**Product:** variable axial piston hydraulic pump for backhoe loaders

**Who needs it, and why**
- Repairers replacing a worn main pump. It feeds steering and digging hydraulics from one shaft.
- The machine should get only the flow it asks for, without overloading its transmission.

**Volume and cost**
- 1,000 a year. A middle-priced product: cost matters, but less than a failed pump.

**Performance**
- At least 140 L/min at 2,200 rpm, up to 120 bar; almost nothing when idle.
- Maximum pressure set at 207 bar for this machine; adjustable at least from 100 to 250 bar.
- Delivery stays 22 bar above the machine's hydraulic load signal; adjustable at least from 15 to 28 bar.
- Input torque never above 200 Nm at the 207 bar setting: the drive spline's limit.

**Must fit**
- Mounting: SAE J744 C, two bolts, pilot 127 x 12.7 mm, 17.5 mm holes 181 mm apart.
- Drive: SAE J744 B spline, 13 teeth, 16/32 pitch, ending 41 mm from the mounting face; clockwise.
- Suction: SAE J518 2 inch, at the side.
- Delivery: 1 inch at the rear, or 1 1/4 inch at the side opposite the suction.
- Drain 7/8-14 UNF; load signal 7/16-20 UNF.

**Size and mass**
- Within 300 x 260 x 330 mm overall, shaft included.
- At most 40 kg dry.

**Environment and service**
- Mineral oil, mud and weather. Inlet down to 0.8 bar, case up to 2 bar, both absolute.
- Settings adjustable from outside. Shaft seal and valves replaceable without taking out the rotating parts.

**Maker**
- A hydraulics firm with machining, gear cutting, grinding, heat treatment, sheet work and assembly. Suppliers cover castings, forgings, sintered parts, mouldings, springs and standard parts.

# The design

**Flow against the 200 Nm ceiling**

140 L/min at 2,200 rpm needs 63.6 cc a turn before leakage. I choose 72 cc, which gives 159 L/min.

That size at 207 bar takes 72.2 x 207 / 62.8 = 238 Nm, too much for the spline. A smaller pump would avoid the problem, but 200 Nm at 207 bar allows only 60.7 cc, or 134 L/min at any pressure. That misses the flow target. So the pump must reduce its own stroke as pressure rises, and it needs a torque limiter as well as load sensing and a pressure cutoff.

I take 280 bar as the load on the pressure parts, above the 250 bar that the adjustment must reach. Wall stress and fatigue in the cover, barrel and valve bodies aren't shown here: they must be worked out, then proved by pressure cycling, before release.

**Nine pistons and a tilted plate**

A bent-axis pump would swing its barrel, and the suction and delivery oil would have to pass through swivelling or sliding joints. With a swashplate the barrel stays in line and both ports sit in a fixed cover.

Nine 20 mm pistons run on an 81 mm circle at 17.5 degrees. Stroke is 81 x tan 17.5 = 25.5 mm. Seven pistons would need 22.7 mm bores, raising the force on each from 8.8 to 11.3 kN at 280 bar, with more flow ripple.

The pistons' side load is about 4.5 x 8.8 kN x tan 17.5 = 12.5 kN. The barrel's spline is centred on the plane of the piston balls, so this load doesn't tip the barrel off its valve plate. A 750 N spring presses the barrel to that plate. Through three pins, a ball guide and a retainer, it also holds the slippers to the swashplate. I estimate that piston inertia needs up to 600 N at full speed.

Steel pistons run directly in a CuAl10 bronze barrel, so it needs no liners. The slippers are phosphor bronze, ductile enough to roll shut over the balls.

**Carrying the swashplate**

Five loaded pistons push on the plate with 5 x 8.8 / cos 17.5 = 46 kN. Trunnions would have to stand outside the plate, about 75 mm from the middle. The load acts about 23 mm off centre, so the plate would bend under 46 x 52 x 98 / 150 = 1,560 Nm. Two cradle shells at 48.5 mm, right behind the plate, cut this to about 860 Nm. I choose the cradle.

Its shells are CuAl10 strip, 2.5 mm thick. On the delivery side, each passing slipper sends oil through a 1 mm jet in the plate to a groove in the runner.

**Moving it both ways**

At 207 bar, cradle friction is about 5 x 6.5 kN x 0.08 x 46 mm = 120 Nm. The coefficient is an assumption. A return spring alone would need 1.7 kN on the 72 mm lever, so delivery pressure helps: a 14 mm bias piston adds 3.2 kN to a spring of about 220 N.

A 28 mm control piston works against it. With equal pressure in both, the net area is 462 mm². That beats the spring's 390 N at zero stroke from 8.4 bar upwards, plus whatever friction needs. Each piston's skirt lands on its guide, and these are the two stroke stops.

**Three valves, one control line**

Two 6 mm spools share one body on the cover:
- **Load sense:** delivery pressure works against the signal and a light spring. Its screw sets 12 to 29 bar.
- **Cutoff:** delivery pressure works against a 98 N/mm spring alone. Its screw sets 85 to 265 bar.

Each spool can send oil to the control piston. At rest, the control piston drains to the case through both.

Both screws carry a stop nut outside the locknut, crimped on at 265 and 29 bar. Turned in that far, the screw has both nuts down on its cap. Without a stop, the cutoff screw could burst the pump. The load-sense screw, fully in, would block its spool and the limiter with it, and the shaft would take 238 Nm at 207 bar.

The limiter sits on the housing and spills the load signal. A 3 mm needle spool opens at a signal of 127 bar at full stroke: 7 mm² x 12.7 MPa = 89 N. With the margin added, delivery is then 149 bar. A pin on the swashplate, 7.5 mm from the pivot, slides the limiter's sleeve by up to 2.3 mm and loads the spring more as stroke falls. A spring of 69 N/mm keeps the torque between 171 and 176 Nm from 149 to 207 bar. A 0.8 mm orifice in the signal adapter lets the spilled signal drop.

The torque screw is set on its inward stop, a ring in the limiter's cap, and can only be backed out from there. Free to turn further in, it would put the limiter out of action: the shaft would take 238 Nm at 207 bar, and about 305 Nm with the cutoff at its stop. Spring and friction differ from pump to pump, so a shim under the spring fits the stop to each one; 0.1 mm changes the torque by about 10 Nm. With the load-sense screw at 29 bar the torque peaks at 182 Nm, which leaves 18 Nm for friction.

**The drive end**

The shaft is 34CrNiMo6, induction hardened. Behind the drive teeth it necks to 18.4 mm so that the hob can run out. At 195 Nm, the most that the shims may allow, the neck's shear is 16T / πd³ = 159 MPa. The steel yields in shear at about 0.58 x 800 = 460 MPa; fatigue at the spline's run-out has yet to be calculated.

Two taper roller bearings carry the shaft, set by a shim behind the rear cone. The seal is a pressure type because the case may reach 2 bar.

**Making 1,000 a year**

- **Sand castings:** housing in grey iron; cover, valve bodies and swashplate in ductile iron. The volume suits patterns and cores, which form the cover's main oil passages. It asks for draft, rounded corners and machining stock.
- **Swashplate:** its feedback lug is screwed on afterwards, so the running face stays open for lapping.
- **Turned pieces:** pistons, guides and the limiter sleeve are case hardened and ground; spools and valve plate are bearing steel. Caps, seats and adapter come from free-cutting bar.
- **Shells:** cut flat by laser, then rolled.
- **Springs:** coiled. The cutoff and limiter springs use valve spring wire and are shot peened, as they work hardest.

Bearings, seals, O-rings, screws, plugs, dowel pins and tube fittings are bought.

**Assembly from the open rear**

1. Fit pins, cradle shells, front bearing, shaft and seal to the housing.
2. Lay in the swashplate with its ball pins, slippers and lug.
3. Slide on the complete barrel group, then shim and rear cone.
4. Build rear bearing cup, valve plate, guides, control piston, bias piston and bias spring onto the cover; close it with four M14 screws.
5. Bolt a blanking plate over the unused side delivery port. Screw the feedback pin in through the 18 mm window.
6. Mount limiter and compensator, then tighten the signal tube.
7. Against a gauge, turn the cutoff screw in to 265 bar and the load-sense screw to 29 bar. Run a stop nut down to each locknut and crimp it on.
8. Leave the load-sense screw there and the torque screw on its stop. Starting with none, add 0.1 mm of shims at a time under the limiter spring until the shaft's measured torque peaks between 185 and 195 Nm. Then set 207 and 22 bar.

**Check against the brief**

| Target | Verdict |
|---|---|
| 140 L/min up to 120 bar | 159 by geometry up to 149 bar, then falling to about 115 at 207 bar; leakage to be tested |
| Almost no flow when idle | the stop is at zero angle; response to be tested |
| Cutoff 207, range 100 to 250 bar | met by spring calculation, 85 to 265, where the screw's stop nut ends it; setting to be tested |
| Margin 22, range 15 to 28 bar | met by calculation, 12 to 29; to be tested |
| Torque under 200 Nm | 176 before friction losses as set, 182 with the load-sense screw at its stop; each pump is shimmed to stay below 195 with friction; to be tested |
| Interfaces | met as drawn: pilot 127 x 12.7 mm, 17.5 mm holes 181 mm apart; 13-tooth 16/32 spline to 41 mm, clockwise; suction 2 inch, delivery 1 inch rear or 1 1/4 inch side; drain 7/8-14, signal 7/16-20 |
| 300 x 260 x 330 mm | met: about 263 x 229 x 299 with shipping caps |
| 40 kg | met: about 35 |
| Inlet 0.8 bar | up to 6.6 m/s through the barrel's ports; to be tested |
| Case 2 bar | met: seal rated 4 bar |
| Mud and weather | painted outside, O-rings at the joints; to be tested |
| Outside adjustment and service | met: three screws outside; the seal comes out at the front once its circlip is off, and both valve bodies unbolt from outside |
| Middle cost | not costed; castings, machining and bought parts must be priced at 1,000 a year |

Trade-off that I accept:
- The housing's ribs leave no room for a socket on the mounting nuts; they take a spanner.

Still open:
- Cradle friction rests on an assumed coefficient and needs an early test. By the sum above, the bias side stalls at about 0.16; its piston would then have to grow.

design.py (build123d, millimetres) builds the pieces and their assembly, and ends with product, the parts list, where each made piece names the folder of its shop programs. Its other words: bodies: what moves as one, the first standing still; joins: how the copies of a body hold; joints: a tree, each at 0 in the pose drawn; flexible: thin and springy; stops: copies that meet at the end of a range; loops: pins that close a linkage; couples: gears, screws, belts and cables; followers: pushed along until they touch; springs: their two ends; order: each copy with the way it comes from, and how far; show: about six seconds of the product at work; stands: false if it is held, hung or bolted down; mounted: what a wall, door or bench holds; set: formed after fitting; along: threaded on before the wire is fixed; part_of: the larger machine; yearly: how many are made in a year; spec: the ratings, loads, sizes and flows of such a product; turn: leaves its place by turning. Part 1 of 3:

FILE: design.py
"""Variable axial piston pump, 72 cc a turn, with load sensing, pressure cutoff and torque limiter."""
from collections import namedtuple
from math import acos, cos, degrees, hypot, pi, radians, sin, sqrt, tan

from build123d import *


# Heights count from the mounting face, shaft up. The pump stands at full stroke.
LIFT = 259
X, Y, Z = Vector(1, 0, 0), Vector(0, 1, 0), Vector(0, 0, 1)
DRAFT, BLEND, STOCK, SMALL_STOCK = 1.5, 2, 3, 2
PLAY, SPOOL_PLAY, EDGE = 0.03, 0.012, 0.5  # spools and sleeve are graded to their honed bores
LEAD_IN, LEAD_IN_L = 1.2, 1.6  # the 20 degree cone that a seal is pushed over: on the diameter, and its length
CORD, GLAND_W, GLAND_H = 2, 2.8, 1.55  # O-rings and their grooves
M6, M8, M8F, M10, M12, M14 = (6, 1), (8, 1.25), (8, 1), (10, 1.5), (12, 1.75), (14, 2)
M16F, M20F, M24F = (16, 1.5), (20, 1.5), (24, 1.5)
SAE4, SAE10 = (11.11, 1.27), (22.23, 1.814)  # 7/16-20 UNF and 7/8-14 UNF ports
# SAE J1926 and ISO 6149: the port's sealing cone, the stud's neck, and the O-ring between them
PortSeal = namedtuple("PortSeal", "mouth depth angle neck relief inner cord")
PORT_SEALS = {M8F: PortSeal(9.1, 1.6, 12, 6.4, 2, 6.1, 1.6), SAE4: PortSeal(12.45, 2.4, 12, 9.25, 2.4, 8.92, 1.83),
              M16F: PortSeal(17.8, 2.4, 15, 13.8, 3, 13.3, 2.2), M20F: PortSeal(21.8, 2.4, 15, 17.8, 3, 17.3, 2.2),
              SAE10: PortSeal(23.9, 2.5, 15, 19.6, 3.2, 19.18, 2.46), M24F: PortSeal(25.8, 2.4, 15, 21.8, 3, 21.3, 2.2)}

# Housing
PILOT_D, PILOT_H, MOUNT_PITCH, MOUNT_HOLE = 127, 12.7, 181, 17.5  # SAE J744 C, two bolts
FLANGE_T, FLANGE_R, EAR, EAR_ANGLE = 17, 73, (106.5, 24), -45
RECESS_D, RECESS_Z = 105, 5
NUT_SEAT, NUT_SEAT_X = [(-110, -24.3), (-44.5, -24.3), (-44.5, -15.8), (-110, -15.8)], 48.5  # in y and z: a flat of 31 round each stud
RIB_POCKET, RIB_POCKET_AT = [(-10, -14), (12, -14), (12, 6), (-10, 14)], Vector(64, -72, -143)
JOINT, RIM_R, RIM_T = -180, 102, 17
# The corners of the near half of the wall: x and y along the body and at the neck, the z from which each leans in,
# how far it flares out again to blend into the flange, and its radius. The far half is the same, turned about z
Corner = namedtuple("Corner", "body neck knee flare radius")
WALL = [Corner((-102.5, 0), (-76, 0), -63, 0, 60),  # over the control piston
        Corner((-98, -27), (-71, -24), -63, 0, 8),
        Corner((-70, -56), (-54, -55), -52, 0, 50),  # the drain's flank
        Corner((-44, -80), (-33, -68), -52, 0, 20),
        Corner((-20, -85), (-13, -70), -48, 2, 20),
        Corner((22, -85), (6, -64), -48, 10, 16),
        Corner((45, -75), (17, -60), -74, 10, 5),  # the ear's rib
        Corner((56, -83), (25, -63), -78, 9, 5),
        Corner((72, -67), (42, -49), -78, 8, 5),
        Corner((73.5, -42.5), (43.5, -41), -74, 6, 4),  # the flank pocket
        Corner((92, -24), (64, -22), -66, 9, 3),
        Corner((99, -23), (72, -20), -63, 5, 4)]
SCREW_BOSS, SCREW_BOSS_Z = {8: (6, 6), 9: (6, 6)}, (-125, -117)  # these corners move over, to widen the rib round a cover screw
SHOULDER_Z, KNEE, COVE_Z = (-88, -40), 8, (-26, -16.5)
MOUTH, FLOOR = (102, 76, 20), (84, 66, 20)  # the room inside: half diagonal, half width, end radius
FLOOR_Z, TAPER_Z, SADDLE_Z, CORED_D = -30, -62, -50, 38
DRAIN_R, DRAIN_Z, SPARE_DRAIN_Z, PAD_Y = 96.5, -114, -60, 92
DRAIN_PAD = [(84, 52, 7), (98, 35, 0)]  # from the rim to the drain; at its foot and top: r, width, and offset for draft
SEAL, SEAL_Z, SEAL_CLIP = (35, 52, 7), -8, (52, 55, 2, 2.15)  # DIN 3760 seat; DIN 472: bore, groove, ring, groove width
THROAT_D, CUP_SHOULDER_D, CUP_Z, CUP_PRESS = 46, 64, -15, 0.05  # cup seats R7
FRONT_BEARING, REAR_BEARING = (35, 72, 18.25, 17, 15), (25, 52, 16.25, 15, 13)  # ISO 355 30207, 30205: d, D, T, B, C
COVER_SCREWS = [(x, y) for x in (-61, 61) for y in (-61, 61)]
DOWELS, DOWEL_D, DOWEL_DEPTH, DOWEL_SLOT_L = [(82, -40), (-82, 40)], 8, 11, 9  # the cover takes the second in a slot

# End cover
BAR_X, BAR_Y, BAR_Z = 103, 33, -222
PORT_Y, PORT_Z, OUTLET = 104, -217, Vector(-40, -6, -252)  # the side delivery port is blanked
SUCTION, SIDE_PORT, DELIVERY = (50, 77.8, 42.9), (32, 58.7, 30.2), (25, 52.4, 26.2)  # SAE J518 2, 1 1/4, 1 inch
REAR_CUP_Z, PULLER_ROOM = -190, (45, 4)  # a puller hooks behind the cup
SHIM = (25, 35, 1)  # DIN 988, behind the rear cone; chosen from 0.3 to 1.5 after a trial closing, for 0 to 0.05 of preload
SCREW_SEAT = JOINT - 16
BLANK_R, BLANK_LOBE, BLANK_T, BLANK_RING = 38, 10, 14, 38

# Rotating group
PISTONS, BORE_D, PITCH_R, SWASH, PIVOT = 9, 20, 40.5, 17.5, -84
Involute = namedtuple("Involute", "teeth module flank minor major")
DRIVE_SPLINE, DRIVE_SPAN = Involute(13, 25.4 / 16, 30, 18.5, 21.8), (17, 41)  # SAE J744 B: ANSI B92.1, 16/32 pitch
SHANK_D, SHANK_FILLET = DRIVE_SPLINE.minor - 0.1, 3  # the hob runs out over the shank
SHAFT_SPLINE, SHAFT_SPAN = Involute(33, 1, 25, 30.5, 35), (-112, -66)
HUB_SPLINE, HUB_SPAN = Involute(33, 1, 25, 31.5, 35.5), (PIVOT - 10, PIVOT + 10)  # centred on the pistons' side load
WAIST_D, COLLAR_D, COLLAR_Z, JOURNAL_Z, SHAFT_END, SHAFT_EDGE = 30.4, 43, -38, -1, -190, 1.5
BARREL_D, BARREL_Z, BARREL_FACE, BORE_FLOOR, HUB_D, HUB_Z = 112, -104, -174, -164, 56, -92
BORE_RELIEF_D, BORE_RELIEF_L = 21, 12  # the hone and the piston's end run out into it
HUB_NECK, HUB_RELIEF, SPRING_ROOM_Z = 42, 36, -112  # the hub's neck reaches into the ball guide
LAND, LAND_H, KIDNEY_W, PORT_ARC = (68, 94), 0.6, 8, 16
GALLERIES, GALLERY_W, GALLERY_H = [(85, 130), (-95, 130)], 9, 20
BARREL_CLIP, CLIP_Z, WASHER = SEAL_CLIP, -168, (42, 51.75, 2.5)  # DIN 472; DIN 988, 52 d12 outside
PIN_D, PIN_L, PIN_R = 4, 30, 23.2  # hold-down pins
BALL_D, BALL_NECK, BALL_FLAT, PISTON_L, HOLLOW, OILWAY_D = 16, 10, 7.5, 66, (14, 50), 3
SOLE, SOLE_D, SOLE_T, SLIPPER_D, LIP, POCKET, WELL_D, JET_D = 12, 26.5, 4, 20, 3.5, (13, 0.5), 7, 1  # oil pocket and jet
BALL_R, GUIDE_R, GUIDE_D, GUIDE_H, GUIDE_RECESS = (BALL_D - PLAY) / 2, 26, 51, 17, (HUB_NECK + 0.3, 11)
RETAINER_D, RETAINER_T, RETAINER_HOLE, RETAINER_R, RETAINER_HUB = 112, 3.5, 22.5, 41.5, (54, 11.5)
PLATE_D, PLATE_BORE, PLATE_T, TIMING_R, PIN_SLOT = 104, REAR_BEARING[1] + 0.1, BARREL_FACE - JOINT, 50, PIN_D + 0.2
KIDNEYS = [GALLERIES[0], (-145, 30), (-95, 30), (-45, 30)]  # middle and arc: suction, then delivery
NOTCHES, NOTCH_W, NOTCH_H = [(159, 12), (-21, 12)], 2.5, 1  # lead-ins for clockwise drive

# Stroke mechanism
CRADLE_R, RUNNER_Y, SWASH_R, SWASH_BACK, ARM_R, ARM_BACK = 46, 38.5, 63, 35, 76, 24
SHELL_T, SHELL_W, SHELL_ARC, SHELL_Y, SHELL_PIN_Y, SEAT_RUNOUT = 2.5, 19, 86, 48.5, 53.4, 10.5
RUNNER_R = CRADLE_R - 0.05
OIL_Y, OIL_D, OIL_JET_L = 45, 3.5, 4  # each passing slipper feeds the runner under it through a jet and a drilling
OIL_GROOVE_W, OIL_GROOVE_H, OIL_GROOVE_ARC, OIL_CUTTER_D = 4, 0.8, (-6, 24), 32  # the shell covers the groove at any stroke
STUD_D, STUD_L, STUD_COLLAR, PRESS = 8, 9, 14, 0.015
LUG_W, LUG_Y, LUG_Z, LUG_SCREWS = 32, (-70, -60), (-8, 31), [(-8, 22), (8, 22)]  # screwed on once the face is lapped
FEEDBACK_X, FEEDBACK_D, FEEDBACK_POINT, FEEDBACK_AF, FEEDBACK_THREAD = 7.5, 6, 1.5, 10, 10
ACTUATOR_X, CROWN, SPIGOT_L, FEED_D = 74, 8, 19, 8  # guides and feedback pin go in with thread locker
THROW = ARM_R * sin(radians(SWASH))
CONTROL_FACE, BIAS_FACE = PIVOT - SOLE - THROW, PIVOT - SOLE + THROW
Actuator = namedtuple("Actuator", "bore skirt head hexagon collar length")
CONTROL = Actuator(28, 34, 34, 30, 6, CONTROL_FACE - JOINT - 6)  # its skirt is the stop at full stroke
BIAS = Actuator(14, 22, 31, 19, 6, PIVOT - SOLE - JOINT - 6)  # its skirt is the stop at no stroke, and stays on its guide with the spring free
HEAD_T = 6

# Compensator, about the middle of its mounting face; the spools lie along y
VALVE = Vector(-BAR_X, 0, -201)
CUTOFF_X, SENSE_X, BASE_X, BOSS_D, BOSS_Z = -17, -42, -13, 19, 22
BASE = [(-40, 0), (-39, 15), (-20, 15), (-15, 19), (-7, 19), (0, 13), (8, 13), (15, 19), (24, 19), (33, 11), (34, 0)]  # half of its outline in y and z
TOWER_DS, WAIST_DS, WAIST_Y, WEB_W = (32, 23), (32, 26), (-44, -18), 15
PLUG_Y, CAP_Y, TUBE_Y = 28, -72, -30
P_Y, A_Y, LINK_Y, T_Y, SIGNAL_Y, SIGNAL_Z = 14, 4, -6, -16, -26, -8.5  # drillings
SPOOL_D, SPOOL_NECK, SPOOL_LIFT, WAY_D, CROSS_WAY_D, TAIL_Y = 6, 4, 2.5, 3, 4.5, PLUG_Y - 8
CUTOFF_FLOOR, SENSE_FLOOR, SEAT_T, SEAT_L, SPOOL_L, SPOOL_TRAVEL = -35, -24, 3, 15, 57, 3
SPRING_Y = TAIL_Y - SPOOL_L - SEAT_T
WAYS = [(P_Y, 0), (A_Y, 0), (LINK_Y, 0), (T_Y, 0), (SIGNAL_Y, SIGNAL_Z)]
VALVE_SCREWS = [(y, z) for y in (19, -11) for z in (-13, 13)]
Spool = namedtuple("Spool", "necks grooves")  # from the tail
CUTOFF_SPOOL = Spool([(0, 13.2), (16.4, 27.5), (32.5, 38)], [14.5, 30, 41, 44, 47])
SENSE_SPOOL = Spool([(0, 22.5), (27.2, 36.5)], [24.6, 38.8, 40.3])
BALANCE_D, BALANCE_W = 5.4, 0.5  # the grooves even out the pressure round each land
Cap = namedtuple("Cap", "thread hexagon flange length bore depth nose")
CUTOFF_CAP, SENSE_CAP, LIMITER_CAP = Cap(M24F, 24, 28, 26, 17.5, 16, True), Cap(M16F, 16, 21, 26, 9, 16, True), Cap(M20F, 24, 29, 27, 9, 19, False)
NOSE_L = SPRING_Y - SPOOL_TRAVEL - CAP_Y  # a cap's nose stops the spool at any setting
CAP_THREAD, CAP_FLANGE, PLUG_THREAD = 10, 4, 11.5
LOCKNUT_H, SCREW_STOPS = 6.8, (480, 720)  # degrees from the cutoff and sense settings in to their stop nuts, at 265 and 29 bar
PLUNGER_L, PLUNGER_NOSE, PLUNGER_Y, PLUNGER_PLAY, PLUNGER_RING = 8, 6, -76, 0.05, 4.6

# Torque limiter, about its bore, level with its screws
LIMITER = Vector(0, -108, -78)
LIMITER_D, LIMITER_ENDS, FOOT_Y, DECK_Y = 31, (-31, 38), -PAD_Y - LIMITER.Y, -8
FOOT = [(13, -28), (31, -7), (31, 5), (24, 21)]  # half of its outline in x and z
LIMITER_SCREW_X, CROSS_X, CROSS_Z, WINDOW_Z = 23, 31, 14, -5
WINDOW_D = 18  # passes the socket for the feedback pin at full stroke
SLEEVE_D, SLEEVE_L, SLEEVE_Z, SLEEVE_NECK, SLEEVE_PORT = 18, 42, -15, 7, (17, 26.5, 32)
FEEDBACK = FEEDBACK_X * sin(radians(SWASH))
YOKE_Z, YOKE_W = PIVOT + FEEDBACK - LIMITER.Z - SLEEVE_Z, FEEDBACK_D + 0.1
NEEDLE_D, NEEDLE_L, NEEDLE_FLAT, NEEDLE_LAP, NEEDLE_LIFT = 3, 10, 0.7, 0.5, 4
NEEDLE_LAND = EDGE + NEEDLE_LAP  # the lap begins behind the chamfer of the sleeve's bore
LIMITER_PLUNGER_Z, CAP_NUT_L = -39, 15  # the cap nut locks the torque screw
LIMITER_SHIM = (5, 10, 0.5)  # DIN 988, under the limiter's spring; made up in steps of 0.1 against the measured torque
LIMITER_SPRING_Z = LIMITER_PLUNGER_Z + LIMITER_SHIM[2]
STOP_BORE, STOP_WIRE, STOP_FLANGE, TORQUE_RANGE = 12, 1, 2, (-0.6, 0)  # the plunger's flange runs from a step to a DIN 7993 ring, where it is set
STOP_RING_Z = LIMITER_ENDS[0] - LIMITER_PLUNGER_Z - TORQUE_RANGE[1] - STOP_WIRE / 2
STOP_STEP_Z = LIMITER_ENDS[0] - LIMITER_PLUNGER_Z - TORQUE_RANGE[0] + STOP_FLANGE
STOP_GROOVE = (STOP_BORE + STOP_WIRE, STOP_RING_Z - STOP_WIRE / 2, STOP_RING_Z + STOP_WIRE / 2 + 0.1)
ADAPTER_AF, ADAPTER_L, STUD_THREAD, ORIFICE_D = 16, 27, 9, 0.8
TUBE_D, TUBE_WALL, TUBE_BEND, TUBE_STOP, TUBE_KNEE = 4.76, 0.9, 15, 13, -82  # 3/16 inch

# Springs: wire, outside, active coils, free length, fitted length
Spring = namedtuple("Spring", "wire outer active_coils free_length fitted_length")
BARREL_SPRING = Spring(5.5, 50, 4, 77.5, PIVOT - PIN_L - CLIP_Z - 2 * WASHER[2])  # 750 N
BIAS_SPRING = Spring(3.5, 30, 11, 130, BIAS_FACE - HEAD_T - JOINT)  # 220 to 390 N
CUTOFF_SPRING = Spring(3.4, 17, 5.5, 40.6, SPRING_Y - PLUNGER_Y)  # 207 bar
SENSE_SPRING = Spring(1.4, 8.5, 14, 43, SPRING_Y - PLUNGER_Y)  # 22 bar
LIMITER_SPRING = Spring(2, 10.4, 4, 21.3, SLEEVE_Z - SEAT_T - LIMITER_SPRING_Z)  # 171 to 176 Nm from 149 to 207 bar


def polar(r, angle, z=0):
    return Vector(r * cos(radians(angle)), r * sin(radians(angle)), z)


def around(r, count, z):
    return [polar(r, 360 * k / count, z) for k in range(count)]


def bolt_places(port, centre, across=Z):
    return [Vector(centre) + X * a * port[1] / 2 + across * b * port[2] / 2 for a in (-1, 1) for b in (-1, 1)]


# A set of like holes. kind: drill, flat (flat floor), ream, bore or cone (of that `profile`); with a pitch it is tapped `threaded` deep.
Holes = namedtuple("Holes", "places along d depth kind pitch threaded profile", defaults=("drill", 0, 0, None))


def tapped(places, along, thread, length, depth=None, kind="drill"):
    return Holes(places, along, thread[0], depth or length + 2 * thread[1], kind, thread[1], length)


def coned(places, along, *profile):
    return Holes(places, along, profile[0][0], profile[-1][1], "cone", profile=profile)


def ports(name, places, along, thread, *sizes):
    seal, core = PORT_SEALS[thread], drill_under(*thread)
    throat = seal.mouth - 2 * seal.depth * tan(radians(seal.angle))
    return {name: tapped(places, along, thread, *sizes),
            f"{name} ring seat": coned(places, along, (seal.mouth, 0), (throat, seal.depth), (core, seal.depth + (throat - core) / 2))}


def drill_under(d, pitch):
    step = 0.05 if d - pitch < 13 else 0.25
    return round(round((d - pitch) / step) * step, 2)


SEAT_Z = PIVOT + CRADLE_R + SHELL_T
MOUNTS = [polar(s * MOUNT_PITCH / 2, EAR_ANGLE) for s in (1, -1)]
DRAIN_WAY = polar(1, 225)
WINDOW = Vector(FEEDBACK_X, FOOT_Y, WINDOW_Z)
HOUSING_HOLES = {
    "cup seat": Holes([(0, 0, FLOOR_Z - 1)], Z, FRONT_BEARING[1] - CUP_PRESS, CUP_Z - FLOOR_Z + 1, "bore"),
    "cage room": Holes([(0, 0, CUP_Z)], Z, CUP_SHOULDER_D, 3, "bore"),
    "mounting holes": Holes(MOUNTS, -Z, MOUNT_HOLE, FLANGE_T + 4),
    "cover screws": tapped([(*p, JOINT) for p in COVER_SCREWS], Z, M14, 27),
    "dowels": Holes([(*p, JOINT) for p in DOWELS], Z, DOWEL_D, 12, "ream"),
    "shell pins": Holes([(0, y, SEAT_Z - 1) for y in (-SHELL_PIN_Y, SHELL_PIN_Y)], Z, PIN_D, 8, "ream"),
    "drain seat": Holes([DRAIN_WAY * (DRAIN_R + 3) + Z * DRAIN_Z], -DRAIN_WAY, 31, 3, "flat"),
    **ports("drain", [DRAIN_WAY * DRAIN_R + Z * DRAIN_Z], -DRAIN_WAY, SAE10, 17, 27),
    **ports("spare drain", [(0, PAD_Y, SPARE_DRAIN_Z)], -Y, SAE10, 21, 25),
    "limiter screws": tapped([LIMITER + (x, FOOT_Y, 0) for x in (-LIMITER_SCREW_X, LIMITER_SCREW_X)], Y, M6, 10.5),
    "feedback window": Holes([LIMITER + WINDOW], Y, WINDOW_D, 18)}

GUIDE_PLACES = [(x, 0, JOINT) for x in (-ACTUATOR_X, ACTUATOR_X)]
BIAS_FEED, VENT_X, GAUGE = polar(PITCH_R, -45, JOINT), -63, (ACTUATOR_X, 0, BAR_Z + SMALL_STOCK)
PRESSURE_WAY, BIAS_WAY = Vector(3, -0.9, -1.15).normalized(), (Vector(ACTUATOR_X, 0, -206) - BIAS_FEED).normalized()
COVER_HOLES = {
    "cup seat": Holes([(0, 0, JOINT)], -Z, REAR_BEARING[1] - CUP_PRESS, JOINT - REAR_CUP_Z, "bore"),
    "puller room": Holes([(0, 0, REAR_CUP_Z)], -Z, *PULLER_ROOM, "bore"),
    "screw seats": Holes([(*p, SCREW_SEAT - 60) for p in COVER_SCREWS], Z, 23, 60, "flat"),
    "screw holes": Holes([(*p, JOINT) for p in COVER_SCREWS], -Z, 15.5, RIM_T),
    "dowel": Holes([(*DOWELS[0], JOINT)], -Z, DOWEL_D, DOWEL_DEPTH, "ream"),
    "timing pin": Holes([(TIMING_R, 0, JOINT)], -Z, PIN_D, 7, "ream"),
    "control guide": tapped(GUIDE_PLACES[:1], -Z, M16F, 21.5, 24, "flat"),
    "bias guide": tapped(GUIDE_PLACES[1:], -Z, M16F, 21.5, 30),
    **ports("gauge port", [GAUGE], Z, M16F, 14),
    "gauge seat": Holes([(ACTUATOR_X, 0, BAR_Z - 1)], Z, 24, 1 + SMALL_STOCK, "flat"),
    "suction mouth": Holes([(0, PORT_Y, PORT_Z)], -Y, SUCTION[0], 12, "flat"),
    "suction bolts": tapped(bolt_places(SUCTION, (0, PORT_Y, PORT_Z)), -Y, M12, 22),
    "side mouth": Holes([(0, -PORT_Y, PORT_Z)], Y, SIDE_PORT[0], 12, "flat"),
    "side bolts": tapped(bolt_places(SIDE_PORT, (0, -PORT_Y, PORT_Z)), Y, M10, 21),
    "delivery mouth": Holes([OUTLET], Z, DELIVERY[0], 20, "flat"),
    "delivery bolts": tapped(bolt_places(DELIVERY, OUTLET, Y), Z, M10, 18),
    "valve screws": tapped([VALVE + (0, *p) for p in VALVE_SCREWS], X, M6, 14.5),
    "pressure way spot face": Holes([VALVE + Y * P_Y], PRESSURE_WAY, 5, 2, "flat"),
    "pressure way": Holes([VALVE + Y * P_Y], PRESSURE_WAY, 4.5, 62),
    "control way": Holes([VALVE + Y * A_Y], X, 4, BAR_X - ACTUATOR_X),
    "tank way": Holes([VALVE + Y * T_Y], X, 4, BAR_X + VENT_X + 2),
    "tank vent": Holes([(VENT_X, T_Y, JOINT)], -Z, 5, JOINT - VALVE.Z + 2),
    "bias way spot face": Holes([BIAS_FEED], BIAS_WAY, 5, 17, "flat"),  # in the wall of the delivery gallery
    "bias way": Holes([BIAS_FEED], BIAS_WAY, 4, 55)}

SPOOL_XS, SPOT_Z = (CUTOFF_X, SENSE_X), BOSS_Z - SMALL_STOCK
SIDE_PORTS = [(CUTOFF_X, SIGNAL_Y), (SENSE_X, TUBE_Y)]  # the front signal port is a blind spare
COMPENSATOR_HOLES = {
    "screw holes": Holes([(0, *p) for p in VALVE_SCREWS], -X, 6.6, 1 - BASE_X),
    "ring seats": Holes([(0, *p) for p in WAYS], -X, 8.5, 1.15, "flat"),
    "cross ways": Holes([(0, *p) for p in WAYS if p[0] not in (A_Y, LINK_Y)], -X, CROSS_WAY_D, -SENSE_X),
    "link way": Holes([(0, LINK_Y, 0)], -X, CROSS_WAY_D, SPOOL_D / 2 - SENSE_X),  # the metering ways cross their bores, and press the lands from both sides
    "control way": Holes([(0, A_Y, 0)], -X, WAY_D, SPOOL_D / 2 - CUTOFF_X),
    "screw seats": Holes([(BASE_X - BLEND, *p) for p in VALVE_SCREWS], X, 10.5, BLEND + 1, "flat"),
    **ports("plug threads", [(x, PLUG_Y, 0) for x in SPOOL_XS], -Y, M8F, 9.5, 11),
    **ports("cutoff chamber", [(CUTOFF_X, CAP_Y, 0)], Y, M24F, 13, CUTOFF_FLOOR - CAP_Y, "flat"),
    **ports("sense chamber", [(SENSE_X, CAP_Y, 0)], Y, M16F, 13, SENSE_FLOOR - CAP_Y, "flat"),
    "chamber vent": Holes([(CUTOFF_X + 8, CUTOFF_FLOOR, 0)], Y, 5.8, T_Y - CUTOFF_FLOOR),
    "spool bores": Holes([(x, PLUG_Y, 0) for x in SPOOL_XS], -Y, SPOOL_D, PLUG_Y - CUTOFF_FLOOR + 1)}
for side, s in (("front", 1), ("rear", -1)):
    COMPENSATOR_HOLES |= {
        f"{side} spot faces": Holes([(*p, s * BOSS_Z) for p in SIDE_PORTS], Z * -s, BOSS_D, BOSS_Z - SPOT_Z, "flat"),
        **ports(f"{side} ports", [(*p, s * SPOT_Z) for p in SIDE_PORTS], Z * -s, SAE4, 11.5, 14, "flat")}

LIMITER_SCREWS = [(x, DECK_Y, 0) for x in (-LIMITER_SCREW_X, LIMITER_SCREW_X)]
LIMITER_HOLES = {
    "ring seat": Holes([WINDOW], -Y, 22, GLAND_H, "flat"),
    "pin room": Holes([WINDOW], -Y, 10, FOOT_Y + 5, "flat"),
    "screw holes": Holes(LIMITER_SCREWS, Y, 6.6, FOOT_Y - DECK_Y + 1),
    "counterbores": Holes(LIMITER_SCREWS, Y, 10.5, 8, "flat"),
    "sleeve bore": Holes([(0, 0, LIMITER_ENDS[1])], -Z, SLEEVE_D, 58, "ream")}
for side, z, s in zip(("rear", "front"), LIMITER_ENDS, (1, -1)):
    LIMITER_HOLES |= ports(f"{side} thread", [(0, 0, z)], Z * s, M20F, 12.5, 15, "flat")
for side, s in (("tube", 1), ("gauge", -1)):
    LIMITER_HOLES |= {**ports(f"{side} port", [(-s * CROSS_X, 0, CROSS_Z)], X * s, SAE4, 11.5),
                      f"{side} way": Holes([(-s * CROSS_X, 0, CROSS_Z)], X * s, 4, CROSS_X - 6)}

BALL_PIN_PLACES = [(x, 0, SOLE) for x in (-ARM_R, ARM_R)]
SWASH_HOLES = {"ball pins": Holes(BALL_PIN_PLACES, Z, STUD_D, 18, "ream"),
               "oilways": Holes([(0, y, RUNNER_R) for y in (-OIL_Y, OIL_Y)], -Z, OIL_D, CRADLE_R - SOLE - OIL_JET_L),
               "oil jets": Holes([(0, y, SOLE) for y in (-OIL_Y, OIL_Y)], Z, JET_D, OIL_JET_L),
               "lug screws": tapped([(x, LUG_Y[1], z) for x, z in LUG_SCREWS], Y, M6, 12)}
LUG_T, LUG_HEADS = LUG_Y[1] - LUG_Y[0], [(x, LUG_Y[0], z) for x, z in LUG_SCREWS]
LUG_HOLES = {"feedback pin": tapped([(FEEDBACK_X, LUG_Y[0], 0)], Y, M8F, LUG_T + 2),
             "screw holes": Holes(LUG_HEADS, Y, 6.4, LUG_T + 1),
             "countersinks": coned(LUG_HEADS, Y, (13.44, 0), (6, 3.72))}  # ISO 10642
BARREL_HOLES = {"cylinders": Holes(around(PITCH_R, PISTONS, BARREL_Z), -Z, BORE_D, BARREL_Z - BORE_FLOOR, "bore"),
                "cylinder chamfers": Holes(around(PITCH_R, PISTONS, BARREL_Z + 4), -Z, BORE_D + 1.5, 4),
                "pin holes": Holes(around(PIN_R, 3, HUB_Z), -Z, PIN_D + 0.1, HUB_Z - SPRING_ROOM_Z + 1)}
SLEEVE_FEED, SLEEVE_VENT, SLEEVE_VENT_D = 28, 5, 2.5
SLEEVE_HOLES = {"spool bore": Holes([(0, 0, 0)], Z, NEEDLE_D, SLEEVE_FEED),
                "cross hole": Holes([(-SLEEVE_PORT[0] / 2, 0, SLEEVE_FEED)], X, 2, SLEEVE_D),
                "rear vent": Holes([(0, SLEEVE_VENT, 0)], Z, SLEEVE_VENT_D, SLEEVE_L / 2 + 1),
                "front vent": Holes([(0, SLEEVE_VENT, SLEEVE_L)], -Z, SLEEVE_VENT_D, SLEEVE_L / 2 + 1)}
BLANK_HOLES = {"bolt holes": Holes(bolt_places(SIDE_PORT, (0, 0, 0), Y), Z, 11, BLANK_T + 1)}
ADAPTER_HOLES = {**ports("signal port", [(0, 0, ADAPTER_L)], -Z, SAE4, 11.5),
                 "oilway": Holes([(0, 0, ADAPTER_L)], -Z, 4, ADAPTER_L + STUD_THREAD - 4),
                 "orifice": Holes([(0, 0, -STUD_THREAD)], Z, ORIFICE_D, 4)}
CAP_NUT_HOLES = {"thread": tapped([(0, 0, 0)], Z, M8, 9, 11)}


# Features that several pieces share; each works on the part that is being built
def rod(d, z0, z1, mode=Mode.ADD):
    with Locations((0, 0, (z0 + z1) / 2)):
        Cylinder(d / 2, abs(z1 - z0), mode=mode)


def bore(d, z0, z1):
    rod(d, z0, z1, Mode.SUBTRACT)


def spun(*corners):
    """The solid that a closed line of (diameter, z) sweeps about z."""
    return Solid.revolve(Face(Wire.make_polygon([(d / 2, 0, z) for d, z in corners])), 360, Axis.Z)


def hexagon(flats, z0, z1, mode=Mode.ADD):
    """A hexagon with its corners turned off at 30 degrees, or a hexagon socket."""
    with BuildPart(mode=Mode.PRIVATE) as prism:
        with BuildSketch(Plane.XY.offset(z0)):
            RegularPolygon(flats / 2, 6, major_radius=False)
        extrude(amount=z1 - z0)
        if mode == Mode.ADD:
            add(spun((0, z0), *hexagon_blank(flats, z0, z1), (0, z1)), mode=Mode.INTERSECT)
    add(prism.part, mode=mode)


def hexagon_blank(flats, z0, z1):
    small, large = 0.96 * flats, 1.16 * flats
    bevel = (large - small) / 2 * tan(radians(30))
    return [(small, z0), (large, z0 + bevel), (large, z1 - bevel), (small, z1)]


def stud(thread, length):
    """A male thread under z = 0, with its relief and its chamfer."""
    d, root, relief = thread[0], PORT_SEALS[thread].neck, PORT_SEALS[thread].relief
    add(spun((0, 0), (root, 0), (root, -relief), (d, -relief), (d, (d - root) / 2 - length), (root, -length), (0, -length)))


def lead_in(d, z, way):
    """(diameter, z) of the cone at the mouth of a bore that runs on from z, up (1) or down (-1)."""
    return [(d + LEAD_IN, z), (d, z + way * LEAD_IN_L)]


def bored(profile):
    add(spun((0, profile[0][1]), *profile, (0, profile[-1][1])), mode=Mode.SUBTRACT)


def drill(holes):
    for h in holes.values():
        d = drill_under(h.d, h.pitch) if h.pitch else h.d
        mouth = [(h.d, 0), (h.d, h.threaded), (d, h.threaded)] if h.pitch else [(d, 0)]
        lead = 0 if max(map(abs, h.along)) > 0.999 or h.pitch else -d / 2
        wall = h.profile or [(h.d, lead), *mouth[1:], (d, h.depth)]
        tool = spun((0, wall[0][1]), *wall, (0, h.depth + 0.3 * d * (h.kind == "drill")))
        add([Plane(p, z_dir=h.along) * tool for p in h.places], mode=Mode.SUBTRACT)


def rims(part, *circles):
    """The round edges of a part at these (diameter, z)."""
    return [e for e in part.edges().filter_by(GeomType.CIRCLE)
            if any(abs(2 * e.radius - d) < 0.01 and (e.arc_center - Z * z).length < 0.01 for d, z in circles)]


def inside_corners(part):
    def hollow(edge, faces):
        a, b = (face.normal_at(edge @ 0.5) for face in (faces[0], faces[-1]))
        return a.get_angle(b) > 20 and part.is_inside(edge @ 0.5 + (a - b).normalized() * 0.2)

    beside = {}
    for face in part.faces():
        for edge in face.edges():
            beside.setdefault(edge, []).append(face)
    return ShapeList(edge for edge, faces in beside.items() if hollow(edge, faces))


def rounded(corners, radius):
    with BuildSketch(mode=Mode.PRIVATE) as outline:
        Polygon(*corners, align=None)
        fillet(outline.vertices(), radius)
    return outline.sketch


def mirrored(quarter):
    half = quarter + [(x, -y) for x, y in reversed(quarter) if y]
    return (half + [(-x, -y) for x, y in half])[::-1]


def drafted(length, width, height):
    """A block about the origin that narrows both ways from its parting plane, z = 0."""
    with BuildPart(mode=Mode.PRIVATE) as block:
        with BuildSketch():
            Rectangle(length, width)
        extrude(amount=height / 2, both=True, taper=DRAFT)
    return block.part


def arc_slots(slots, width):
    with BuildSketch(mode=Mode.PRIVATE) as outline:
        for middle, arc in slots:
            SlotArc(Edge.make_three_point_arc(*(polar(PITCH_R, middle + k * arc / 2) for k in (-1, 0, 1))), width)
    return outline.sketch


def spline_flanks(spline, play=0):
    """Three points on each involute flank, in order round the spline."""
    teeth, module, flank, minor, major = spline
    pitch_d = module * teeth

    def half_angle(d):
        at_d, at_pitch = acos(pitch_d * cos(radians(flank)) / d), radians(flank)
        return degrees((pi * module / 2 + play) / pitch_d + tan(at_pitch) - at_pitch - tan(at_d) + at_d)

    return [[polar(-d / 2, 360 * k / teeth - way * half_angle(d)) for d in (minor, (minor + major) / 2, major)[::way]]
            for k in range(teeth) for way in (1, -1)]


def splined(spline, z0, z1, play=0, mode=Mode.ADD):
    flanks = spline_flanks(spline, play)
    with BuildSketch(Plane.XY.offset(z0), mode=Mode.PRIVATE) as teeth:
        with BuildLine():
            for flank, following in zip(flanks, flanks[1:] + flanks[:1]):
                ThreePointArc(*flank)
                RadiusArc(flank[2], following[0], -flank[2].length)
        make_face()
    extrude(teeth.sketch, z1 - z0, dir=Z, mode=mode)


def lozenge(diagonal, half_width, end_radius, grow=0):
    """A section of the room in the housing."""
    reach, y = diagonal + grow * sqrt(2), half_width + grow
    with BuildSketch(mode=Mode.PRIVATE) as outline:
        Polygon(*mirrored([(reach - y, y), (reach, 0)]), align=None)
        corners = outline.vertices().sort_by(Axis.X)
        fillet(corners[1:-1], 20 + grow)
        fillet([v for v in outline.vertices() if abs(v.Y) < 1], end_radius + grow)
    return outline.sketch


def tangent_angle(radius, corner):
    return degrees(acos(corner[0] / hypot(*corner)) + acos(radius / hypot(*corner)))


def lobed(radius, corners):
    """A disc, with tangents out to an ear at each end of x whose corners are (±x, ±y)."""
    x, y = corners
    touch = polar(radius, tangent_angle(radius, corners))
    with BuildSketch(mode=Mode.PRIVATE) as outline:
        with BuildLine():
            for s in (1, -1):
                Polyline((s * touch.X, -s * touch.Y), (s * x, -s * y), (s * x, s * y), touch * s)
                ThreePointArc(touch * s, (0, s * radius), (-s * touch.X, s * touch.Y))
        make_face()
        fillet([v for v in outline.vertices() if abs(v.X) > x - 0.01], 8)
    return outline.sketch


# Case
def wall_section(z):
    """The outline of the housing at this height."""
    (z0, z1), half = COVE_Z, []
    cove = ((z - z0) / (z1 - z0)) ** 3 if z0 < z <= z1 else 0
    for k, c in enumerate(WALL):
        past = z - c.knee
        lean = (past if past > KNEE else max(0, past + KNEE) ** 2 / (4 * KNEE)) / (z1 - c.knee)
        place = Vector(c.body) * (1 - lean) + Vector(c.neck) * lean + Vector(c.neck).normalized() * c.flare * cove
        half.append(place + Vector(SCREW_BOSS.get(k, (0, 0))) * (z <= SCREW_BOSS_Z[0]))
    places, arcs = [p * s + Z * z for s in (1, -1) for p in half], []
    for before, place, after, c in zip(places[-1:] + places, places, places[1:] + places, 2 * WALL):
        back, on = (before - place).normalized(), (after - place).normalized()
        reach = c.radius / tan(radians(back.get_angle(on) / 2))
        arcs.append(Edge.make_tangent_arc(place + back * reach, -back, place + on * reach))
    return Wire([edge for arc, following in zip(arcs, arcs[1:] + arcs) for edge in (arc, Edge.make_line(arc @ 1, following @ 0))])


def drain_pad():
    with BuildPart(mode=Mode.PRIVATE) as pad:
        for r, width, offset in DRAIN_PAD:
            with BuildSketch(Plane(DRAIN_WAY * r, x_dir=Z, z_dir=DRAIN_WAY)):
                SlotCenterPoint((JOINT, offset), (DRAIN_Z, offset), width)
        loft()
        fillet(pad.edges().group_by(Axis((0, 0, 0), DRAIN_WAY))[-1], BLEND)
        split(bisect_by=Plane.XY.offset(JOINT))
    return pad.part


def flange_slab():
    return Pos(0, 0, (STOCK - FLANGE_T) / 2) * Rot(90, 0, 0) * drafted(250, FLANGE_T + STOCK + 4, 220)


def housing_slab():
    return Pos(0, 0, (PILOT_H + JOINT) / 2) * Rot(90, 0, 0) * drafted(300, PILOT_H - JOINT + 2 * STOCK + 3, 220)


def housing_rear():
    """From the rim to the shoulder."""
    wide, narrow, pad = *(Face(wall_section(z)) for z in SCREW_BOSS_Z), drain_pad()
    with BuildPart() as rear:
        extrude(wide, SCREW_BOSS_Z[0] - JOINT, dir=-Z)
        loft([wide, narrow])
        extrude(narrow, SHOULDER_Z[0] - SCREW_BOSS_Z[1], dir=Z)
        with PolarLocations(0, 2):
            add(pad)
        fillet([edge for edge in inside_corners(rear.solid()) if abs(edge.center().dot(DRAIN_WAY)) > DRAIN_PAD[0][0]], 2 * BLEND)
        with BuildPart() as rim:
            add(spun((0, JOINT - 8), (2 * RIM_R + 1, JOINT - 8), (2 * RIM_R + 1, JOINT + RIM_T - 3), (160, JOINT + RIM_T + 6), (0, JOINT + RIM_T + 6)))
            fillet(rims(rim, (2 * RIM_R + 1, JOINT + RIM_T - 3)), 4)
            add(housing_slab(), mode=Mode.INTERSECT)
        for s in (1, -1):
            floor = Plane(RIB_POCKET_AT.rotate(Axis.Z, 90 * (1 - s)), x_dir=X * s, z_dir=Y * -s)
            with BuildPart(mode=Mode.SUBTRACT) as pocket:
                extrude(floor * rounded(RIB_POCKET, 3), 14, taper=-10)
                fillet(pocket.edges().group_by(Axis(floor.origin, floor.z_dir))[0], BLEND)
    return rear.part


def housing_casting():
    shoulder, cove = ([wall_section(z0 + (z1 - z0) * k / count) for k in range(count + 1)] for (z0, z1), count in ((SHOULDER_Z, 6), (COVE_Z, 3)))
    run_in = scale(cove[-1], 0.9, about=(0, 0, 100)).wire()  # the slope ends inside the flange's rim
    front = [Solid.make_loft(wires) for wires in (shoulder, [shoulder[-1], cove[0]], cove, [cove[-1], run_in])]
    rear = housing_rear()
    with BuildPart() as casting:
        with BuildSketch():  # mounting flange
            add(lobed(FLANGE_R, EAR), rotation=EAR_ANGLE)
        extrude(amount=30, both=True)
        add(flange_slab(), mode=Mode.INTERSECT)
        rod(PILOT_D + 2 * STOCK, 0, PILOT_H + 8)
        add(housing_slab(), mode=Mode.INTERSECT)
        extrude(Plane.XZ.offset(PAD_Y + STOCK) * Pos(0, LIMITER.Z) * limiter_foot(1), 22, dir=Y, taper=-8)
        with Locations(Plane((0, PAD_Y + STOCK - 12, SPARE_DRAIN_Z), z_dir=Y)):
            Cone(22, 18, 24)
        add(rear.fuse(*front, glue=True))
    return casting.part


def housing_core():
    with BuildPart() as core:
        loft([Pos(0, 0, z) * lozenge(*size) for z, size in ((JOINT - 40, MOUTH), (TAPER_Z, MOUTH), (FLOOR_Z, FLOOR))], ruled=True)
        with BuildPart(mode=Mode.SUBTRACT):  # cradle saddles
            with BuildSketch(Plane.XZ.offset(RUNNER_Y + 1.5)):
                with Locations((0, SADDLE_Z)):
                    Rectangle(84, 30, align=(Align.CENTER, Align.MIN))
                with Locations((0, PIVOT)):
                    Circle(CRADLE_R + SHELL_T - SMALL_STOCK, mode=Mode.SUBTRACT)
            extrude(amount=50)
            mirror(about=Plane.XZ)
        rod(CORED_D, FLOOR_Z, PILOT_H + 35)
    return core.part


def make_housing():
    casting, core = housing_casting(), housing_core()
    nut_seat = extrude(Plane.YZ.offset(NUT_SEAT_X) * rounded(NUT_SEAT, 4), 60, dir=X)
    with BuildPart() as housing:
        add(casting)
        add(core, mode=Mode.SUBTRACT)
        add(spun((0, JOINT), (240, JOINT), (240, 0), (PILOT_D - PLAY, 0), (PILOT_D - PLAY, PILOT_H - 1), (PILOT_D - 2, PILOT_H),
                 (RECESS_D, PILOT_H), (RECESS_D, RECESS_Z), (0, RECESS_Z)), mode=Mode.INTERSECT)
        with Locations((0, PAD_Y + 5, SPARE_DRAIN_Z), (0, -PAD_Y - 5, LIMITER.Z)):
            Box(80, 10, 80, mode=Mode.SUBTRACT)
        with BuildPart(Plane(Z * PIVOT, z_dir=Y), mode=Mode.SUBTRACT) as seats:  # for the cradle shells
            Cylinder(CRADLE_R + SHELL_T, 2 * (SHELL_Y + SEAT_RUNOUT) + SHELL_W + 1)
            fillet(seats.edges().filter_by(GeomType.CIRCLE), SEAT_RUNOUT)
            split(bisect_by=Plane.XY.offset(SADDLE_Z))
        with PolarLocations(0, 2):
            add(nut_seat, mode=Mode.SUBTRACT)
        bore(THROAT_D, FLOOR_Z, 0)
        for z in (RECESS_Z, SEAL_Z + SEAL[2]):
            bored([*lead_in(SEAL[1], z, -1), (SEAL[1], SEAL_Z)])
        bore(SEAL_CLIP[1], SEAL_Z + SEAL[2], SEAL_Z + SEAL[2] + SEAL_CLIP[3])
        drill(HOUSING_HOLES)
    return housing.part


def port_boss(port, radius, lobe):
    """A side port's boss toward +y: it has the flange's outline, and slopes in to the middle of the cover."""
    half, top = port[1] / 2 + lobe, Plane((0, 0, JOINT + STOCK), x_dir=X, z_dir=-Z)
    with BuildPart(mode=Mode.PRIVATE) as boss:
        with BuildSketch(Plane.XZ):
            add(Pos(0, PORT_Z) * lobed(radius, (half + 1, port[2] / 2 + lobe - 2)))
            with Locations((0, PORT_Z + 15)):
                Rectangle(2 * half + 2, 60)
        extrude(amount=-120)
        extrude(top * rounded(mirrored([(half, PORT_Y + STOCK + 2)]), 4), 95, taper=DRAFT, mode=Mode.INTERSECT)
        slope = [(-20, BAR_Z - 3), (28, BAR_Z - 3), (PORT_Y, PORT_Z - radius - 7), (-20, PORT_Z - radius - 60)]
        extrude(Plane.YZ * rounded(slope, 8), 60, both=True, mode=Mode.SUBTRACT)
    return boss.part


def cover_casting():
    top = Plane((0, 0, JOINT + STOCK), x_dir=X, z_dir=-Z)
    bar = [(-BAR_X - STOCK - 3, -BAR_Y), (70, -BAR_Y), (BAR_X + 2, -22), (BAR_X + 2, 22), (70, BAR_Y), (-BAR_X - STOCK - 3, BAR_Y)]
    lumps = [(Circle(RIM_R + 0.5), SCREW_SEAT - SMALL_STOCK), (rounded(bar, 6), BAR_Z),
             (Pos(OUTLET.X, -OUTLET.Y) * RectangleRounded(76, 2 * (BAR_Y + OUTLET.Y) - 1, 8), OUTLET.Z - STOCK)]
    with BuildPart() as casting:
        for outline, z in lumps:
            with BuildPart() as lump:
                extrude(top * outline, JOINT + STOCK - z, taper=DRAFT)
                fillet(lump.edges().group_by(Axis.Z)[0], 2.5)
        add(port_boss(SUCTION, 42, 12))
        add(Rot(0, 0, 180) * port_boss(SIDE_PORT, BLANK_R, BLANK_LOBE + 1))
        fillet(inside_corners(casting.solid()), BLEND)
    return casting.part


def cover_cores():
    """The suction passage, and the delivery passage with its branch to the rear port."""
    elbow = Vector(OUTLET.X, OUTLET.Y, -207)
    with BuildPart() as cores:
        for s, port, width in ((1, SUCTION, 36), (-1, SIDE_PORT, 26)):
            r = port[0] / 2 - 2
            rows = [(32, -197, width, 10), (86, PORT_Z, r, r), (PORT_Y + 10, PORT_Z, r, r)]
            for y, z, a, b in rows:
                with BuildSketch(Plane((0, s * y, z), x_dir=X, z_dir=Y)):
                    Ellipse(a, b)
            loft(ruled=True)
            for z, draft in ((PORT_Z - r - 3, 2), (JOINT + STOCK, 0)):  # a drop print, out to the parting
                with BuildSketch(Plane((0, s * (PORT_Y + STOCK), z), x_dir=X * s)):
                    Rectangle(port[0] + 6 - 2 * draft, 30 - draft, align=(Align.CENTER, Align.MIN))
            loft(ruled=True)
        start = Vector(0, -52, -205)
        add(Solid.make_cylinder(9.5, (elbow - start).length, Plane(start, z_dir=elbow - start)))
        add(Pos(elbow) * spun((0, 11), (15, 11), (21, 8), (21, -48), (18, -70), (0, -70)))
    return cores.part


def gasket_line(grow=0):
    return lozenge(*MOUTH, 3.5 + grow)


def dowel_slot():
    place = Vector(DOWELS[1])
    return SlotCenterPoint(place, place + place.normalized() * (DOWEL_SLOT_L - DOWEL_D) / 2, DOWEL_D + PLAY)


def make_end_cover():
    casting, cores, slot = cover_casting(), cover_cores(), dowel_slot()
    with BuildPart() as cover:
        add(casting)
        with Locations((-BAR_X, 0, JOINT)):
            Box(220, 2 * PORT_Y, 100, align=(Align.MIN, Align.CENTER, Align.MAX), mode=Mode.INTERSECT)
        with Locations(OUTLET - Z * 5):
            Box(80, 60, 10, mode=Mode.SUBTRACT)
        add(cores, mode=Mode.SUBTRACT)
        face = Plane.XY.offset(JOINT)
        extrude(face * arc_slots(GALLERIES, GALLERY_W), GALLERY_H, dir=-Z, mode=Mode.SUBTRACT)
        extrude(face * (gasket_line(GLAND_W / 2) - gasket_line(-GLAND_W / 2)), GLAND_H, dir=-Z, mode=Mode.SUBTRACT)
        extrude(face * slot, DOWEL_DEPTH, dir=-Z, mode=Mode.SUBTRACT)
        drill(COVER_HOLES)
    return cover.part


def blank_outline():
    return lobed(BLANK_R, (SIDE_PORT[1] / 2 + BLANK_LOBE, SIDE_PORT[2] / 2 + BLANK_LOBE - 2))


def make_blanking_plate():
    with BuildPart() as plate:
        extrude(blank_outline(), BLANK_T)
        chamfer(plate.edges().group_by(Axis.Z)[-1], 1)
        add(make_ring(BLANK_RING + CORD - GLAND_W, BLANK_RING + CORD + GLAND_W, GLAND_H), mode=Mode.SUBTRACT)
        drill(BLANK_HOLES)
    return plate.part


# Rotating group
FRONT_SHOULDER, REAR_SHOULDER = CUP_Z - FRONT_BEARING[2], REAR_CUP_Z + REAR_BEARING[2] + SHIM[2]
FRONT_SEAT, REAR_SEAT = FRONT_BEARING[0] + 0.02, REAR_BEARING[0]  # m6; js5, so that the rear cone comes off
TRACK_D, TRACK_Z, TRACK_LEAD = SEAL[0] - 0.1, CUP_Z + 1, 2  # the front cone passes over the seal's track
SPLINE_PLAY = 0.12


def make_shaft():
    with BuildPart() as shaft:
        rod(SHANK_D, JOURNAL_Z, DRIVE_SPAN[1])
        add(spun((0, JOURNAL_Z), (TRACK_D - 2, JOURNAL_Z), (TRACK_D, JOURNAL_Z - TRACK_LEAD), (TRACK_D, TRACK_Z), (0, TRACK_Z)))
        rod(FRONT_SEAT, FRONT_SHOULDER, TRACK_Z)
        rod(COLLAR_D, COLLAR_Z, FRONT_SHOULDER)
        rod(WAIST_D, REAR_SHOULDER, COLLAR_Z)
        rod(REAR_SEAT, SHAFT_END, REAR_SHOULDER)
        chamfer(rims(shaft, (REAR_SEAT, SHAFT_END)), SHAFT_EDGE)
        fillet(rims(shaft, (SHANK_D, JOURNAL_Z)), SHANK_FILLET)
        fillet(rims(shaft, (WAIST_D, COLLAR_Z)), 2)
        for spline, (z0, z1), root, play in ((SHAFT_SPLINE, SHAFT_SPAN, WAIST_D, 0), (DRIVE_SPLINE, DRIVE_SPAN, SHANK_D, -PLAY)):
            with BuildPart():
                splined(spline, z0, z1, play)
                add(spun((0, z0), (root, z0), (root + 6, z0 + 3), (root + 6, z1 - 3), (root, z1), (0, z1)), mode=Mode.INTERSECT)
    return shaft.part


def make_barrel():
    back = BARREL_FACE + LAND_H
    with BuildPart() as barrel:
        rod(BARREL_D, back, BARREL_Z)
        rod(HUB_D, BARREL_Z, HUB_Z)
        rod(HUB_NECK, HUB_Z, HUB_SPAN[1])
        chamfer(rims(barrel, (BARREL_D, back), (BARREL_D, BARREL_Z), (HUB_D, HUB_Z), (HUB_NECK, HUB_SPAN[1])), 1)
        rod(LAND[1], BARREL_FACE, back)
        bore(LAND[0], BARREL_FACE, back)
        bore(BARREL_CLIP[0], back, SPRING_ROOM_Z)
        bore(HUB_RELIEF, SPRING_ROOM_Z, HUB_SPAN[0])
        bore(BARREL_CLIP[1], CLIP_Z - BARREL_CLIP[2], CLIP_Z - BARREL_CLIP[2] + BARREL_CLIP[3])
        splined(HUB_SPLINE, *HUB_SPAN, SPLINE_PLAY, Mode.SUBTRACT)
        drill(BARREL_HOLES)
        with Locations(around(PITCH_R, PISTONS, BORE_FLOOR)):
            Cylinder(BORE_RELIEF_D / 2, BORE_RELIEF_L, align=(Align.CENTER, Align.CENTER, Align.MIN), mode=Mode.SUBTRACT)
        ports = arc_slots([(360 * k / PISTONS, PORT_ARC) for k in range(PISTONS)], KIDNEY_W)
        extrude(Plane.XY.offset(BARREL_FACE) * ports, BORE_FLOOR - BARREL_FACE, dir=Z, mode=Mode.SUBTRACT)
    return barrel.part


def chord(r, z):
    """A ball's diameter z from its middle."""
    return 2 * sqrt(r ** 2 - z ** 2)


def ball_neck(d):
    """(diameter, z) from 45 degrees under a ball, through its neck, out to d."""
    under = BALL_R * sqrt(0.5)
    return [(2 * under, -under), (BALL_NECK, BALL_NECK / 2 - 2 * under), (BALL_NECK, -9), (d, -11), (d, -SOLE)]


def ball_end(d):
    neck = [(across / 2, z) for across, z in ball_neck(d)]
    with BuildSketch(Plane.XZ, mode=Mode.PRIVATE) as section:
        with BuildLine():
            ball = ThreePointArc((chord(BALL_R, BALL_FLAT) / 2, BALL_FLAT), (BALL_R, 0), neck[0])
            Polyline(*neck, (0, -SOLE), (0, BALL_FLAT), ball @ 0)
        make_face()
    revolve(section.sketch, Axis.Z)


def make_piston():
    with BuildPart() as piston:
        ball_end(BORE_D - PLAY)
        rod(BORE_D - PLAY, -PISTON_L, -SOLE)
        chamfer(rims(piston, (BORE_D - PLAY, -PISTON_L)), EDGE)
        drill({"hollow": Holes([(0, 0, -PISTON_L)], Z, *HOLLOW)})
        bore(OILWAY_D, -PISTON_L, BALL_FLAT)
    return piston.part


def make_ball_pin():
    with BuildPart() as pin:
        ball_end(STUD_COLLAR)
        rod(STUD_D + PRESS, -SOLE - STUD_L, -SOLE)
        chamfer(rims(pin, (STUD_D + PRESS, -SOLE - STUD_L)), EDGE)
    return pin.part


def slipper_skirt(rolled):
    return [(16.4 if rolled else 17.4, -LIP), (18.6, 0), (SLIPPER_D, 3)]


def make_slipper(rolled=True):
    """About the middle of its ball; before it is rolled shut, its lip stands straight."""
    with BuildPart() as slipper:
        add(spun((0, -LIP), *slipper_skirt(rolled), (SLIPPER_D, SOLE), (0, SOLE)))
        rod(SOLE_D, SOLE - SOLE_T, SOLE)
        Sphere(BALL_D / 2, mode=Mode.SUBTRACT)
        if not rolled:
            bore(BALL_D, -LIP, 0)
        bore(WELL_D, 0, BALL_D / 2)
        bore(POCKET[0], SOLE - POCKET[1], SOLE)
        bore(JET_D, 0, SOLE)
    return slipper.part


RETAINER_Z = SOLE - SOLE_T - RETAINER_T
RETAINER_HOLES = {"slipper holes": Holes(around(RETAINER_R, PISTONS, RETAINER_Z), Z, RETAINER_HOLE, RETAINER_T, "flat")}


def make_retainer():
    with BuildPart() as retainer:
        rod(RETAINER_D, RETAINER_Z, RETAINER_Z + RETAINER_T)
        rod(RETAINER_HUB[0], RETAINER_Z, RETAINER_HUB[1])
        Sphere(GUIDE_R + PLAY, mode=Mode.SUBTRACT)
        drill(RETAINER_HOLES)
    return retainer.part


def make_ball_guide():
    with BuildPart() as guide:
        Sphere(GUIDE_R)
        rod(GUIDE_D, 0, GUIDE_H, Mode.INTERSECT)
        bore(GUIDE_RECESS[0], 0, GUIDE_RECESS[1])
        splined(HUB_SPLINE, 0, GUIDE_H, SPLINE_PLAY, Mode.SUBTRACT)
    return guide.part

def make_valve_plate():
    with BuildPart() as plate:
        with BuildSketch():
            Circle(PLATE_D / 2)
            Circle(PLATE_BORE / 2, mode=Mode.SUBTRACT)
            add(arc_slots(KIDNEYS, KIDNEY_W), mode=Mode.SUBTRACT)
            SlotCenterPoint((TIMING_R + 3, 0), (TIMING_R, 0), PIN_SLOT, mode=Mode.SUBTRACT)
        extrude(amount=PLATE_T)
        for relief in ((PLATE_BORE, LAND[0]), (LAND[1], PLATE_D)):  # a narrow land, so that oil under it can't lift it
            add(make_ring(*relief, LAND_H), mode=Mode.SUBTRACT)
        extrude(Plane.XY.offset(PLATE_T) * arc_slots(NOTCHES, NOTCH_W), NOTCH_H, dir=-Z, mode=Mode.SUBTRACT)
    return plate.part


# Stroke mechanism
def swashplate_casting():
    """About the pivot; it parts at the running face."""
    face = SOLE - SMALL_STOCK
    back = [(-90, face), (90, face), (90, ARM_BACK - 1), (40, SWASH_BACK), (-40, SWASH_BACK), (-90, ARM_BACK - 1)]
    with BuildPart() as casting:
        with BuildSketch(Plane.XZ):
            Polygon(*back, align=None)
        extrude(amount=SWASH_R + 1, both=True)
        with BuildPart():  # runners; the shoulders left inside them run between the shells
            Cylinder(CRADLE_R + SMALL_STOCK, 2 * SWASH_R + 2, rotation=(90, 0, 0))
            with BuildSketch(Plane.YZ):
                Polygon((RUNNER_Y - 5.5, face), (70, face), (70, 50), (RUNNER_Y - 4, 50), align=None)
                mirror(about=Plane.YZ)
            extrude(amount=60, both=True, mode=Mode.INTERSECT)
        extrude(Plane.XY.offset(face) * lobed(SWASH_R, (ARM_R + 10, 9)), 40, taper=DRAFT, mode=Mode.INTERSECT)
        add(spun((0, face), (49, face), (63, SWASH_BACK), (0, SWASH_BACK)), mode=Mode.SUBTRACT)
        fillet(inside_corners(casting.solid()).sort_by(SortBy.LENGTH)[-2:], BLEND)
    return casting.part


def oil_cutter_path():
    """In x and z: the middle of the disc that cuts a runner's oil groove, at its start, half way and at its end."""
    start, end = OIL_GROOVE_ARC
    return [polar(RUNNER_R - OIL_GROOVE_H + OIL_CUTTER_D / 2, 90 - angle) for angle in (start, (start + end) / 2, end)]


def make_swashplate():
    casting = swashplate_casting()
    with BuildPart() as swashplate:
        add(casting)
        split(bisect_by=Plane.XY.offset(SOLE))  # running face
        with BuildSketch(Plane.XZ.offset(RUNNER_Y), Plane.XZ.offset(-RUNNER_Y - 40)):
            Circle(90)
            Circle(RUNNER_R, mode=Mode.SUBTRACT)
        extrude(amount=40, mode=Mode.SUBTRACT)
        split(bisect_by=Plane((0, LUG_Y[1], 0), z_dir=Y))
        with BuildSketch(Plane.XZ.offset(OIL_Y), Plane.XZ.offset(-OIL_Y)):
            SlotArc(Edge.make_three_point_arc(*oil_cutter_path()), OIL_CUTTER_D)
        extrude(amount=OIL_GROOVE_W / 2, both=True, mode=Mode.SUBTRACT)
        drill(SWASH_HOLES)
    return swashplate.part


def make_feedback_lug():
    with BuildPart() as lug:
        with Locations((0, LUG_Y[0], LUG_Z[0])):
            Box(LUG_W, LUG_T, LUG_Z[1] - LUG_Z[0], align=(Align.CENTER, Align.MIN, Align.MIN))
        drill(LUG_HOLES)
    return lug.part


def make_cradle_shell():
    with BuildPart() as shell:
        with BuildSketch(Plane.YZ.rotated((0, -SHELL_ARC / 2, 0))):
            with Locations((0, CRADLE_R + SHELL_T / 2)):
                Rectangle(SHELL_W, SHELL_T)
        revolve(axis=Axis.Y, revolution_arc=SHELL_ARC)
        with Locations((0, SHELL_PIN_Y - SHELL_Y)):
            Hole(PIN_SLOT / 2)
    return shell.part
